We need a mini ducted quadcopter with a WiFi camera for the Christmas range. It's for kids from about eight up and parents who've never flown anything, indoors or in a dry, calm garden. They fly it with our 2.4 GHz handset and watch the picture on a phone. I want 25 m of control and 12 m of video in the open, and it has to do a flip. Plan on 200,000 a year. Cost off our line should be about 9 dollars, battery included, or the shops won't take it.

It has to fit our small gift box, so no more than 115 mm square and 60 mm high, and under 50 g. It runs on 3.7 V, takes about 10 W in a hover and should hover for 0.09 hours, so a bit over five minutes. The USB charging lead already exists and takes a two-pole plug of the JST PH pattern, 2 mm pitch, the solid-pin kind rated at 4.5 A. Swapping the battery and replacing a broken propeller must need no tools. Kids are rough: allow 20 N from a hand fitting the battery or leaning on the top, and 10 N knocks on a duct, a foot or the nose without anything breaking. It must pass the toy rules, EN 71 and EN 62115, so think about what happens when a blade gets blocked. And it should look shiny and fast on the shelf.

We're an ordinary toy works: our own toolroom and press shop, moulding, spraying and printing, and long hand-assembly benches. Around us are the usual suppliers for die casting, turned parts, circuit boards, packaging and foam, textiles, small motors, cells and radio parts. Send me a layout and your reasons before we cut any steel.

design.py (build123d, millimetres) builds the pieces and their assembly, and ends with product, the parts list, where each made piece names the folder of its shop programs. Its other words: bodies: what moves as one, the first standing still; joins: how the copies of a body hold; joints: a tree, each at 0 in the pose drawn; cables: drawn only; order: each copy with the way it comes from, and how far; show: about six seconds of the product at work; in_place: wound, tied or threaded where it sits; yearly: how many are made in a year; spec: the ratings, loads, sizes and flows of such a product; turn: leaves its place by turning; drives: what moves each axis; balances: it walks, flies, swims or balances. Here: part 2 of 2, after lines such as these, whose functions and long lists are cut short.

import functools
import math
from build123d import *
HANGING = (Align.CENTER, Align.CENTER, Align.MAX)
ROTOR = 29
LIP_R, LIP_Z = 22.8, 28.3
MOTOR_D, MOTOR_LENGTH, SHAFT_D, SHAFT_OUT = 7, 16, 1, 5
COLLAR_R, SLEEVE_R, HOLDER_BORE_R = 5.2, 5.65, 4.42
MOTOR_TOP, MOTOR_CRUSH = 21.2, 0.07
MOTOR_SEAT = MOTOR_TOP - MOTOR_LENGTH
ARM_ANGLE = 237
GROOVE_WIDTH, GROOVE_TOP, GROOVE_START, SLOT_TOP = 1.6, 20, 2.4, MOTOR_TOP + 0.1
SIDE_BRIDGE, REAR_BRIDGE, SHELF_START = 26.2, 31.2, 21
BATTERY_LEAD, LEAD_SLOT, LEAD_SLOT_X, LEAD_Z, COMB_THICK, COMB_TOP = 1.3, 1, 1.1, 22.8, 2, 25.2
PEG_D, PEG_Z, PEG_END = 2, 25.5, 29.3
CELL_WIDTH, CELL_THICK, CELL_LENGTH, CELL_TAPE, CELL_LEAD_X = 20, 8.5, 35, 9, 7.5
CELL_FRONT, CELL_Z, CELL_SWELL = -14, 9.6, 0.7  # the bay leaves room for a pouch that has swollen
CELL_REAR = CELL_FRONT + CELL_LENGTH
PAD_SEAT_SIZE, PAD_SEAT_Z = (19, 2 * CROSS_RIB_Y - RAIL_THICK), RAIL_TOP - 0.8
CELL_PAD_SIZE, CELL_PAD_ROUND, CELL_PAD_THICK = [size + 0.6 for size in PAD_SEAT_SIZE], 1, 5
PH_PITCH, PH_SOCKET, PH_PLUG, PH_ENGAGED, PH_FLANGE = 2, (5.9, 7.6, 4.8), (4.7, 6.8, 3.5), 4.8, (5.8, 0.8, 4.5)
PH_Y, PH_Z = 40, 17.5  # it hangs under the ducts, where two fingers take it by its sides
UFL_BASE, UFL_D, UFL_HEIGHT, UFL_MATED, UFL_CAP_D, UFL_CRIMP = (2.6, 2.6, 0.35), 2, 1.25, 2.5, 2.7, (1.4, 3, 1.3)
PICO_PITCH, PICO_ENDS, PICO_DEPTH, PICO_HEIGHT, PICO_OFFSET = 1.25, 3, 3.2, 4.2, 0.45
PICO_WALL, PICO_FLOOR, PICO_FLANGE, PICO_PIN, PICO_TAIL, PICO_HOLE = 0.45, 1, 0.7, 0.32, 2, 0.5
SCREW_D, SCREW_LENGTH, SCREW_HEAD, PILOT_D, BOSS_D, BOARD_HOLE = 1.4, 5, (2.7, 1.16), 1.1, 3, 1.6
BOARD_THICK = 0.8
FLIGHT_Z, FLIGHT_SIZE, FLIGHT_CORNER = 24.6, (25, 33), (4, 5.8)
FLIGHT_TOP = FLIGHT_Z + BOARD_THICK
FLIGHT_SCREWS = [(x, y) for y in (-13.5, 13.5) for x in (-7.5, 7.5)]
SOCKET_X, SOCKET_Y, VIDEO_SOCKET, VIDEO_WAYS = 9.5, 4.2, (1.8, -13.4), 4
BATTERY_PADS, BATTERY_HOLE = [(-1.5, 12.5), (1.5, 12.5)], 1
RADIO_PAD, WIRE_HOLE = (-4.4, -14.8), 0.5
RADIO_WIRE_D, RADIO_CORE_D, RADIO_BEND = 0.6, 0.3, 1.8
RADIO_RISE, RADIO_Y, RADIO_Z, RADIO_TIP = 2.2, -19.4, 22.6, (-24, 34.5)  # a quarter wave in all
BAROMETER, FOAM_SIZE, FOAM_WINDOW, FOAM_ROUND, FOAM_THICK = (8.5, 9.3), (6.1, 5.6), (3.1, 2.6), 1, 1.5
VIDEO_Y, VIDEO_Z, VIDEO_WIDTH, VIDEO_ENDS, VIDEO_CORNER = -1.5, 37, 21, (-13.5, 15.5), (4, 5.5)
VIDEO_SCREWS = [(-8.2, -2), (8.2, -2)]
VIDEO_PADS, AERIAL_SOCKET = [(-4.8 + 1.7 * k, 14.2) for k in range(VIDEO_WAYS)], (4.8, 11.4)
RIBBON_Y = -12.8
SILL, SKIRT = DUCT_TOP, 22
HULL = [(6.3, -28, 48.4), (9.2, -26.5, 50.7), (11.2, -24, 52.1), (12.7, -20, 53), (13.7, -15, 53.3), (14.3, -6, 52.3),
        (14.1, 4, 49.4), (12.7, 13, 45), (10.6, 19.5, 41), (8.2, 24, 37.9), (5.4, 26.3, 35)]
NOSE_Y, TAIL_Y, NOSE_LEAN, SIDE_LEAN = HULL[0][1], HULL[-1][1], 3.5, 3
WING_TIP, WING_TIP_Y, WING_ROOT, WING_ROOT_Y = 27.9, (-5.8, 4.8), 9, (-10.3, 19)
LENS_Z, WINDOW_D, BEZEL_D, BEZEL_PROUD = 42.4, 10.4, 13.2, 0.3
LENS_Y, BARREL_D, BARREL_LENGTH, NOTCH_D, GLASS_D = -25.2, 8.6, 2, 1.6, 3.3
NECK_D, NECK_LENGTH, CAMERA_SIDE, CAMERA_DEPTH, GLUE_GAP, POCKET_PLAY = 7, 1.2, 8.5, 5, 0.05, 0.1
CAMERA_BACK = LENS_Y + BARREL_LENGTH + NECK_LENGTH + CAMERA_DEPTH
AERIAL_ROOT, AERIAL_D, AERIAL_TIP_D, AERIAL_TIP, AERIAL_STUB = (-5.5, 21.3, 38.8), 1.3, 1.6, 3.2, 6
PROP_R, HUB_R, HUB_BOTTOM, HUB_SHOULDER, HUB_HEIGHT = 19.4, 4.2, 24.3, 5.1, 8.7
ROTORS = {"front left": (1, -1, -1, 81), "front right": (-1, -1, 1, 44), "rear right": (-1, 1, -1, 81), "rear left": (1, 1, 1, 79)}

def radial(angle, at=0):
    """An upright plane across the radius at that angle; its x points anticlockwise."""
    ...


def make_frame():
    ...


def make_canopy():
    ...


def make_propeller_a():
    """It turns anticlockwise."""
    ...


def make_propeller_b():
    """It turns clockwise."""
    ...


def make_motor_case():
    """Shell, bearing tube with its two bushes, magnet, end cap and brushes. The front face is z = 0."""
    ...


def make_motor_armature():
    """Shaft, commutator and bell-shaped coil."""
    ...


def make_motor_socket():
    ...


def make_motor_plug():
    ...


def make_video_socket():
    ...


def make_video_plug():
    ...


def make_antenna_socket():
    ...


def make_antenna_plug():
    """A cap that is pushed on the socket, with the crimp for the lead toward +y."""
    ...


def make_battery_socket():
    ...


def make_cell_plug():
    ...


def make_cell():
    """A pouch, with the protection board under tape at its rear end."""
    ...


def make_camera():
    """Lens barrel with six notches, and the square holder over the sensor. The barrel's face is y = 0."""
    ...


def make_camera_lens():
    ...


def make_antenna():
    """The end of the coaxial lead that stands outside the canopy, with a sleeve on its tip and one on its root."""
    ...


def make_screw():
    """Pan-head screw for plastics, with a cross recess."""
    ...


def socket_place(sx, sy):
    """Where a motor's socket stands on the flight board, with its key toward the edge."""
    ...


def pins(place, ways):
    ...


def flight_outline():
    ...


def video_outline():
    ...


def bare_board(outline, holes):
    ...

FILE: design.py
def make_flight_board():
    socket_pins = [p for sx, sy, *_ in ROTORS.values() for p in pins(socket_place(sx, sy), 2)] + pins(Location(VIDEO_SOCKET), VIDEO_WAYS)
    return bare_board(flight_outline(), [(BOARD_HOLE, FLIGHT_SCREWS), (PICO_HOLE, socket_pins), (BATTERY_HOLE, BATTERY_PADS), (WIRE_HOLE, [RADIO_PAD])])


def make_video_board():
    return bare_board(video_outline(), [(BOARD_HOLE, VIDEO_SCREWS), (WIRE_HOLE, VIDEO_PADS)])


def make_foam_lid():
    """On its collar it keeps light and the rotors' draught off the pressure sensor."""
    with BuildPart() as lid:
        with BuildSketch():
            RectangleRounded(*FOAM_SIZE, FOAM_ROUND)
        extrude(amount=FOAM_THICK)
    return lid.part


def make_foam_collar():
    with BuildPart() as collar:
        add(make_foam_lid())
        with BuildSketch():
            RectangleRounded(*FOAM_WINDOW, FOAM_ROUND / 2)
        extrude(amount=FOAM_THICK, mode=Mode.SUBTRACT)
    return collar.part


def make_cell_pad():
    """Squeezed by a fifth, it presses the cell on its straps with about 4 N, and gives way as the pouch swells."""
    with BuildPart() as pad:
        with BuildSketch():
            RectangleRounded(*CELL_PAD_SIZE, CELL_PAD_ROUND)
        extrude(amount=CELL_PAD_THICK)
    return pad.part


def make_radio_wire():
    """The control link's antenna. Its bared end stands in the flight board; it leaves the stack forward, crosses its clip and rises in the nose."""
    across, ahead, low = -2 * RADIO_PAD[0], RADIO_Y - RADIO_PAD[1], RADIO_Z - FLIGHT_TOP
    with BuildPart() as wire:
        with BuildLine() as path:
            FilletPolyline((0, 0, 0), (0, 0, RADIO_RISE), (0, ahead, RADIO_RISE), (0, ahead, low), (across, ahead, low),
                           (across, RADIO_TIP[0] - RADIO_PAD[1], RADIO_TIP[1] - FLIGHT_TOP), radius=RADIO_BEND)
        with BuildSketch():
            Circle(RADIO_WIRE_D / 2)
        sweep(path=path.line)
        Cylinder(RADIO_CORE_D / 2, 2 * BOARD_THICK, align=HANGING)
    return wire.part


ON_FLIGHT_BOARD = Location((0, 0, FLIGHT_TOP))
VIDEO_PLACE = Location((0, VIDEO_Y, VIDEO_Z), (0, 180, 0))  # its parts face down
AERIAL_PLACE = VIDEO_PLACE * Location((*AERIAL_SOCKET, BOARD_THICK))
PH_PLACE = Location((0, PH_Y, PH_Z), (-90, 0, 0))  # its mouth faces down

if __name__ == "__main__":
    case, armature, screw = make_motor_case(), make_motor_armature(), make_screw()
    socket, plug, propeller_a, propeller_b = make_motor_socket(), make_motor_plug(), make_propeller_a(), make_propeller_b()
    motors = {way: [Location((sx * ROTOR, sy * ROTOR, MOTOR_TOP)) for sx, sy, turns, _ in ROTORS.values() if turns == way] for way in (1, -1)}
    hubs = {way: [Location((sx * ROTOR, sy * ROTOR, HUB_BOTTOM), angle) for sx, sy, turns, angle in ROTORS.values() if turns == way] for way in (1, -1)}
    sockets = [ON_FLIGHT_BOARD * socket_place(sx, sy) for sx, sy, *_ in ROTORS.values()]
    assembly = Compound(children=[
        Location() * make_frame(),  # Frame-1
        Location() * make_canopy(),  # Canopy-1
        *[place * case for place in motors[1]],  # Motor case
        *[place * armature for place in motors[1]],  # Motor armature
        *[place * case for place in motors[-1]],  # Clockwise motor case
        *[place * armature for place in motors[-1]],  # Clockwise motor armature
        *[place * propeller_a for place in hubs[1]],  # Propeller A
        *[place * propeller_b for place in hubs[-1]],  # Propeller B
        Location((0, 0, FLIGHT_Z)) * make_flight_board(),  # Flight board-1
        *[place * socket for place in sockets],  # Motor socket
        *[place * plug for place in sockets],  # Motor plug
        ON_FLIGHT_BOARD * Location(VIDEO_SOCKET) * make_video_socket(),  # Video socket-1
        ON_FLIGHT_BOARD * Location(VIDEO_SOCKET) * make_video_plug(),  # Video plug-1
        ON_FLIGHT_BOARD * Location(BAROMETER) * make_foam_collar(),  # Foam collar-1
        ON_FLIGHT_BOARD * Location((*BAROMETER, FOAM_THICK)) * make_foam_lid(),  # Foam lid-1
        ON_FLIGHT_BOARD * Location(RADIO_PAD) * make_radio_wire(),  # Radio wire-1
        *[ON_FLIGHT_BOARD * Location(at) * screw for at in FLIGHT_SCREWS],  # Screw
        VIDEO_PLACE * make_video_board(),  # Video board-1
        *[VIDEO_PLACE * Location((x, y, BOARD_THICK)) * screw for x, y in VIDEO_SCREWS],  # Screw
        Location((0, LENS_Y, LENS_Z)) * make_camera(),  # Camera-1
        Location((0, LENS_Y, LENS_Z)) * make_camera_lens(),  # Camera lens-1
        Location(AERIAL_ROOT) * make_antenna(),  # Antenna-1
        AERIAL_PLACE * make_antenna_socket(),  # Antenna socket-1
        AERIAL_PLACE * make_antenna_plug(),  # Antenna plug-1
        Location((0, 0, PAD_SEAT_Z - CELL_PAD_THICK)) * make_cell_pad(),  # Cell pad-1
        Location((0, CELL_FRONT, CELL_Z)) * make_cell(),  # Cell-1
        PH_PLACE * make_battery_socket(),  # Battery socket-1
        PH_PLACE * make_cell_plug(),  # Cell plug-1
    ])

UP, DOWN, FORWARD, BACKWARD = (0, 0, 1), (0, 0, -1), (0, -1, 0), (0, 1, 0)
MOTOR_LEAD, THIN_LEAD, COAX, RIBBON = 0.6, 0.6, 0.8, 0.15
PLUG_TOP = FLIGHT_TOP + PICO_HEIGHT + PICO_FLANGE
SPARE_TURN_R, SPARE_TURN_DROP = 4, 3.4


def cable(d, colour, *points):
    return {"d": d, "finish": colour + " plastic", "through": [["frame", list(at), list(way)] for at, way in points]}


def motor_lead(sx, sy, side, colour):
    """From the end cap round the foot, up the inner leg, along the arm, up between its root ribs and over the board's edge into the plug."""
    arm = radial(ARM_ANGLE)
    on_arm = lambda out, z: arm.from_local_coords((-side * (MOTOR_LEAD / 2 + 0.05), z, out)) + Vector(ROTOR, ROTOR)
    riser, lane = MOTOR_D / 2 + 0.55, GROOVE_TOP - 0.6
    pin_y, edge = SOCKET_Y + side * PICO_PITCH / 2, FLIGHT_SIZE[0] / 2 + 1.3
    turn = (edge - SOCKET_X) / 2
    points = [(on_arm(riser - 5, MOTOR_SEAT), DOWN), (on_arm(riser - 2.5, MOTOR_SEAT - 2.8), arm.z_dir), (on_arm(riser, MOTOR_SEAT), UP),
              (on_arm(riser, lane - 2.4), UP), (on_arm(riser + 2.4, lane), arm.z_dir), (on_arm(LIP_R + 3.1, lane), arm.z_dir),
              (on_arm(LIP_R + 5.6, lane + 2.5), UP), ((edge, pin_y, PLUG_TOP + 0.5), UP),
              ((edge - turn, pin_y, PLUG_TOP + 0.5 + turn), (-1, 0, 0)), ((SOCKET_X, pin_y, PLUG_TOP), DOWN)]
    mirrored = lambda v: [sign * k for sign, k in zip((sx, sy, 1), v)]
    return cable(MOTOR_LEAD, colour, *[(mirrored(at), mirrored(way)) for at, way in points])


def on_video_board(x, y, out=0):
    return (VIDEO_PLACE * Location((x, y, BOARD_THICK + out))).position


def board_lead(side, pad, colour):
    """From the battery socket, which hangs on them, up and through the comb to the flight board."""
    x, y, turn = *pad, LEAD_Z - PH_Z
    slot = side * LEAD_SLOT_X
    return cable(BATTERY_LEAD, colour, ((side * PH_PITCH / 2, PH_Y, PH_Z), UP), ((slot, PH_Y - turn, LEAD_Z), FORWARD), ((slot, REAR_BRIDGE - 2, LEAD_Z), FORWARD),
                 ((x, y + 5, FLIGHT_TOP + 1.6), FORWARD), ((x, y, FLIGHT_TOP), (0, -1, -0.8)))


def cell_lead(side, colour):
    """From a corner of the cell's protection board, past the catch, down and round into its plug."""
    x, start, plug_end = side * PH_PITCH / 2, CELL_Z + CELL_THICK / 2 - 1, PH_Z - PH_SOCKET[1] + PH_ENGAGED - PH_PLUG[1]
    corner, turn = CELL_LEAD_X + 0.7 * x, 4.5
    return cable(BATTERY_LEAD, colour, ((corner, CELL_REAR, start), BACKWARD), ((corner - 0.5, PH_Y - 2 * turn - 1.5, plug_end), (-0.1, 0.4, -1)),
                 ((x + 2.5, PH_Y - turn, plug_end - turn), (-0.6, 1, 0)), ((x, PH_Y, plug_end), UP))


def video_lead(pin, pad, colour):
    """From its plug to the video board, with one spare turn that lets the canopy be lifted off and laid aside."""
    end, middle = on_video_board(*pad), Vector(VIDEO_SOCKET[0], VIDEO_Y, PLUG_TOP + 2)
    radius = SPARE_TURN_R + pin.X - VIDEO_SOCKET[0]
    quarters = [Rot(0, 0, 90 * k) for k in range(5)]
    turn = [(middle + (at * Pos(radius, 0, -SPARE_TURN_DROP * k / 4)).position, (at * Pos(0, 1, -0.1)).position) for k, at in enumerate(quarters)]
    return cable(THIN_LEAD, colour, ((pin.X, pin.Y, PLUG_TOP), UP), ((pin.X + 0.4, pin.Y + 2.8, PLUG_TOP + 2.6), (0.3, 1, 0)), *turn,
                 ((end.X + 1, end.Y - 4, PLUG_TOP + 1), (-0.3, 1, 0.7)), (end, UP))


MOTOR = "coreless DC motor 716, {}, 7 x 16 mm, 3.7 V, 2 A under load, 45000 rpm unloaded, 1 mm shaft"
MOTOR_A, MOTOR_B = MOTOR.format("anticlockwise, white and black leads"), MOTOR.format("clockwise, red and blue leads")
CAMERA = "camera module OV2640, 2 MP, 2.8 V, with 24-way ribbon"
NUMBERS = range(1, len(ROTORS) + 1)
PROPELLERS = ["Propeller B-1", "Propeller A-1", "Propeller B-2", "Propeller A-2"]
CASES = ["Clockwise motor case-1", "Motor case-1", "Clockwise motor case-2", "Motor case-2"]
ARMATURES = [case.replace("case", "armature") for case in CASES]
each = lambda name, numbers=NUMBERS: [f"{name}-{k}" for k in numbers]


def spin(*turns):
    return {"move": {name: 360 * count for name, count in zip(ROTORS, turns)}, "seconds": 1.2, "steady": True}


product = {
    "name": "Mini ducted quadcopter with WiFi camera",
    "yearly": 200000,
    "pieces": {
        "Frame": {"folder": "frame", "material": "PP", "finish": "black plastic"},
        "Canopy": {"folder": "canopy", "material": "ABS", "finish": "#b00c14 paint"},
        "Propeller A": {"folder": "propeller_a", "material": "PP", "finish": "black plastic"},
        "Propeller B": {"folder": "propeller_b", "material": "PP", "finish": "black plastic"},
        "Flight board": {"folder": "flight_board", "material": "FR4", "finish": "dark red plastic"},
        "Video board": {"folder": "video_board", "material": "FR4", "finish": "green plastic"},
        "Foam collar": {"folder": "foam_collar", "material": "foam", "finish": "black foam"},
        "Foam lid": {"folder": "foam_lid", "material": "foam", "finish": "black foam"},
        "Cell pad": {"folder": "cell_pad", "material": "foam", "finish": "black foam"},
        "Motor case": {"bought": MOTOR_A, "finish": "chrome", "grams": 2.4},
        "Motor armature": {"bought": MOTOR_A, "finish": "copper", "grams": 0.5},
        "Clockwise motor case": {"bought": MOTOR_B, "finish": "chrome", "grams": 2.4},
        "Clockwise motor armature": {"bought": MOTOR_B, "finish": "copper", "grams": 0.5},
        "Motor socket": {"bought": "PicoBlade 53047 header socket, 2 poles, 1.25 mm, 2 A on 28 AWG", "finish": "#c8b48c plastic", "material": "PA6", "grams": 0.05},
        "Motor plug": {"bought": "PicoBlade 51021 plug, 2 poles, 1.25 mm, 2 A on 28 AWG", "finish": "#c8b48c plastic", "material": "PA6", "grams": 0.04},
        "Video socket": {"bought": "PicoBlade 53047 header socket, 4 poles, 1.25 mm", "finish": "#c8b48c plastic", "material": "PA6", "grams": 0.09},
        "Video plug": {"bought": "PicoBlade 51021 plug, 4 poles, 1.25 mm", "finish": "#c8b48c plastic", "material": "PA6", "grams": 0.06},
        "Camera": {"bought": CAMERA, "finish": "black plastic", "grams": 0.7},
        "Camera lens": {"bought": CAMERA, "finish": "#e0204c plastic", "material": "glass", "grams": 0.02},
        "Antenna": {"bought": "2.4 GHz wire antenna on coaxial lead", "finish": "black plastic", "grams": 0.1},
        "Antenna socket": {"bought": "U.FL-R-SMT-1 coaxial socket", "finish": "brass", "grams": 0.02},
        "Antenna plug": {"bought": "U.FL-LP coaxial plug, crimped on the antenna's lead", "finish": "brass", "grams": 0.05},
        "Radio wire": {"bought": "2.4 GHz wire antenna, 31 mm of insulated 0.3 mm copper", "finish": "black plastic", "material": "copper", "grams": 0.03},
        "Cell": {"bought": "LiPo cell 852025, 3.7 V 300 mAh 25C, with protection board", "finish": "aluminium", "grams": 8.3},
        "Battery socket": {"bought": "PH 2.0 lead socket with solid pins, 2 poles, 4.5 A", "finish": "white plastic", "material": "PA6", "grams": 0.2},
        "Cell plug": {"bought": "PH 2.0 plug, 2 poles, 4.5 A", "finish": "white plastic", "material": "PA6", "grams": 0.15},
        "Screw": {"bought": f"TAPPING {SCREW_D}x{SCREW_LENGTH}"},
    },
    "bodies": {"frame": ["Frame-1"], **{f"{name} rotor": [armature, propeller] for name, armature, propeller in zip(ROTORS, ARMATURES, PROPELLERS)}},
    "joins": [
        *[[case, "Frame-1", how] for case in CASES for how in ("press", "snap")],
        *[[propeller, shaft, "press"] for propeller, shaft in zip(PROPELLERS, ARMATURES)],
        *[[socket, "Flight board-1", "solder"] for socket in each("Motor socket") + ["Video socket-1", "Radio wire-1"]],
        ["Antenna socket-1", "Video board-1", "solder"],
        *[[plug, socket, "press"] for plug, socket in zip(each("Motor plug"), each("Motor socket"))],
        ["Video plug-1", "Video socket-1", "press"],
        ["Antenna plug-1", "Antenna socket-1", "press"],
        ["Cell plug-1", "Battery socket-1", "press"],  # the pair hangs on its four leads
        ["Foam collar-1", "Flight board-1", "glue"],  # both foams by their adhesive backs
        ["Foam lid-1", "Foam collar-1", "glue"],
        ["Cell pad-1", "Frame-1", "press"],
        ["Camera-1", "Canopy-1", "glue"],
        ["Antenna-1", "Canopy-1", "glue"],
        ["Canopy-1", "Frame-1", "snap"],  # hooked on the long peg, snapped over the short one
        ["Cell-1", "Frame-1", "snap"],
    ],
    "joints": [{"name": name, "type": "hinge", "on": "frame", "moves": f"{name} rotor", "at": [sx * ROTOR, sy * ROTOR, MOTOR_TOP], "axis": [0, 0, way]}
               for name, (sx, sy, way, _) in ROTORS.items()],
    # Direct drives. A hover takes 0.65 mN m at 19000 rpm; full throttle on a full cell gives 1.3 mN m at 27000 rpm, and twice the weight in thrust.
    "drives": [{"joint": name, "by": [case, armature], "rated": 0.0007, "peak": 0.0013, "speed": 45000 * 6}
               for name, case, armature in zip(ROTORS, CASES, ARMATURES)],
    "balances": True,
    # Rails and what hangs on them:
    #   VBAT  cell, 3.7 V, 2.6 A in a hover: cell leads, PH plug, board leads (24 AWG), flight board J1, shunt R12.
    #         The controller reads the shunt through U6. It holds the mean of any 2 s to the plug's 4.5 A, which still lifts 1.3 times the weight;
    #         a flip may draw 7.5 A within that. The cell's protection board cuts off a short.
    #         Motors 1 to 4, 0.9 A each in a hover and 1.8 A at most: MOSFETs Q1 to Q4 with diodes D1 to D4, sockets J2 to J5, two leads (28 AWG) each.
    #         A blocked rotor draws up to 3.8 A, twice what its duty should: the controller sees that on the shunt and stops all four within 0.1 s.
    #         Video board, 0.35 A (0.5 A when the cell sags to 2.7 V): socket J6, four leads (plus, ground, enable, serial).
    #   3.0 V flight board U5, 40 mA: controller U1, gyro and accelerometer U2, radio U3 with the radio wire, pressure sensor U4, shunt amplifier U6, two lamps.
    #   3.7 V video board U5, a boost converter that holds it down to 2 V in; it feeds U2 alone.
    #   3.3 V video board U2, 0.3 A: WiFi controller U1 with the coaxial antenna on socket J3;
    #         2.8 V (U3) and 1.2 V (U4) feed the camera through its ribbon. Above 60 C at its thermistor the WiFi controller slows the stream,
    #         and the flight controller switches the board off once the rotors have stood for two minutes.
    # There are no brakes, encoders or stop button. Resistors hold the gates low unless the controller drives them; the cell's plug isolates the craft.
    "cables": [
        *[motor_lead(sx, sy, side, colour) for sx, sy, way, _ in ROTORS.values()
          for side, colour in zip((-1, 1), ("black", "white") if way > 0 else ("red", "blue"))],
        *[board_lead(side, pad, colour) for side, pad, colour in zip((-1, 1), BATTERY_PADS, ("red", "black"))],
        *[cell_lead(side, colour) for side, colour in zip((-1, 1), ("red", "black"))],
        *[video_lead(pin, pad, colour) for pin, pad, colour in zip(pins(Location(VIDEO_SOCKET), VIDEO_WAYS), VIDEO_PADS[::-1], ("red", "black", "white", "yellow"))],
        cable(RIBBON, "orange", ((0, CAMERA_BACK - 0.5, LENS_Z - CAMERA_SIDE / 2), DOWN),
              (on_video_board(0, RIBBON_Y - 2.2, 3), BACKWARD), (on_video_board(0, RIBBON_Y + 0.6, 0.8), BACKWARD), (on_video_board(0, RIBBON_Y + 3.5, 0.3), BACKWARD)),
        cable(COAX, "black", ((*AERIAL_ROOT[:2], AERIAL_ROOT[2] - AERIAL_STUB), DOWN),
              ((AERIAL_ROOT[0] + 0.2, AERIAL_ROOT[1] - 2.6, AERIAL_ROOT[2] - AERIAL_STUB - 2.6), FORWARD),
              (on_video_board(AERIAL_SOCKET[0], AERIAL_SOCKET[1] + UFL_CRIMP[1], UFL_MATED - UFL_CRIMP[2] / 2), FORWARD)),
    ],
    "order": [
        {"put": ["Frame-1"]},
        {"put": ["Cell pad-1"], "from": DOWN, "travel": 20},
        # Clockwise motors and propellers go to the arms with two bars, the others to the arms with one.
        *[{"put": [case, armature], "from": UP, "travel": 25} for case, armature in zip(CASES, ARMATURES)],
        {"group": "flight board", "steps": [
            {"put": ["Flight board-1"]},
            {"put": each("Motor socket") + ["Video socket-1", "Radio wire-1"], "from": UP, "travel": 8},
            {"put": ["Foam collar-1"], "from": UP, "travel": 8},
            {"put": ["Foam lid-1"], "from": UP, "travel": 8}]},
        {"put": ["@flight board"], "from": UP, "travel": 15},
        {"put": each("Screw"), "from": UP, "travel": 12},
        # Each plug comes on its leads: a motor's is dropped through the foot ahead of it and passed up between the root ribs. The battery socket comes with
        # the flight board, the other plugs with the video board, the antenna and the cell. They are put as steps of their own
        {"put": each("Motor plug"), "from": UP, "travel": 10},
        {"put": PROPELLERS, "from": UP, "travel": 15},
        {"put": ["Video plug-1"], "from": UP, "travel": 10},
        {"group": "video board", "steps": [
            {"put": ["Video board-1"]},
            {"put": ["Antenna socket-1"], "from": DOWN, "travel": 8}]},
        {"group": "canopy", "steps": [
            {"put": ["Canopy-1"]},
            {"put": ["Camera-1", "Camera lens-1"], "from": DOWN, "travel": 28},
            {"put": ["Antenna-1"], "in_place": "threaded"},  # from inside, tip first
            {"put": ["@video board"], "from": DOWN, "travel": 18},
            {"put": each("Screw", (5, 6)), "from": DOWN, "travel": 18},
            {"put": ["Antenna plug-1"], "from": DOWN, "travel": 15}]},
        {"put": ["@canopy"], "turn": {"at": [-WING_TIP, 0, PEG_Z], "axis": [0, -1, 0], "angle": 7}, "path": [[-2.5, 0, -0.3], [0, 0, 25]]},
        {"put": ["Cell-1"], "from": BACKWARD, "travel": 70},
        {"put": ["Battery socket-1"], "from": BACKWARD, "travel": 20},
        {"put": ["Cell plug-1"], "from": DOWN, "travel": 6},
    ],
    "show": [{"light": True, "seconds": 0.6}, spin(1, 1, 1, 1), spin(4, 4, 4, 4), spin(6, 6, 8, 8), spin(10, 8, 10, 12), spin(14, 10, 14, 14)],
    "spec": {
        "size": [2 * (ROTOR + LIP_R), 2 * (ROTOR + LIP_R), None],
        "grams": 38,
        "volts": 3.7, "watts": 10, "run_hours": 0.09,  # in a hover
        # A hand pushes the cell home, presses a propeller on and presses the canopy down; a knock meets a duct, a foot or the nose.
        "loads": [{"on": "Cell-1", "newtons": 20, "way": FORWARD}, {"on": "Motor case-1", "newtons": 10, "way": DOWN},
                  {"on": "Canopy-1", "newtons": 20, "way": DOWN, "at": [0, *HULL[5][1:]]},
                  {"on": "Frame-1", "newtons": 10, "way": BACKWARD, "at": [ROTOR, -ROTOR - LIP_R, LIP_Z]},
                  {"on": "Frame-1", "newtons": 10, "way": UP, "at": [ROTOR + HOLDER_BORE_R, ROTOR, 0]},
                  {"on": "Canopy-1", "newtons": 10, "way": BACKWARD, "at": [0, NOSE_Y, SILL + 4]}],
    },
}
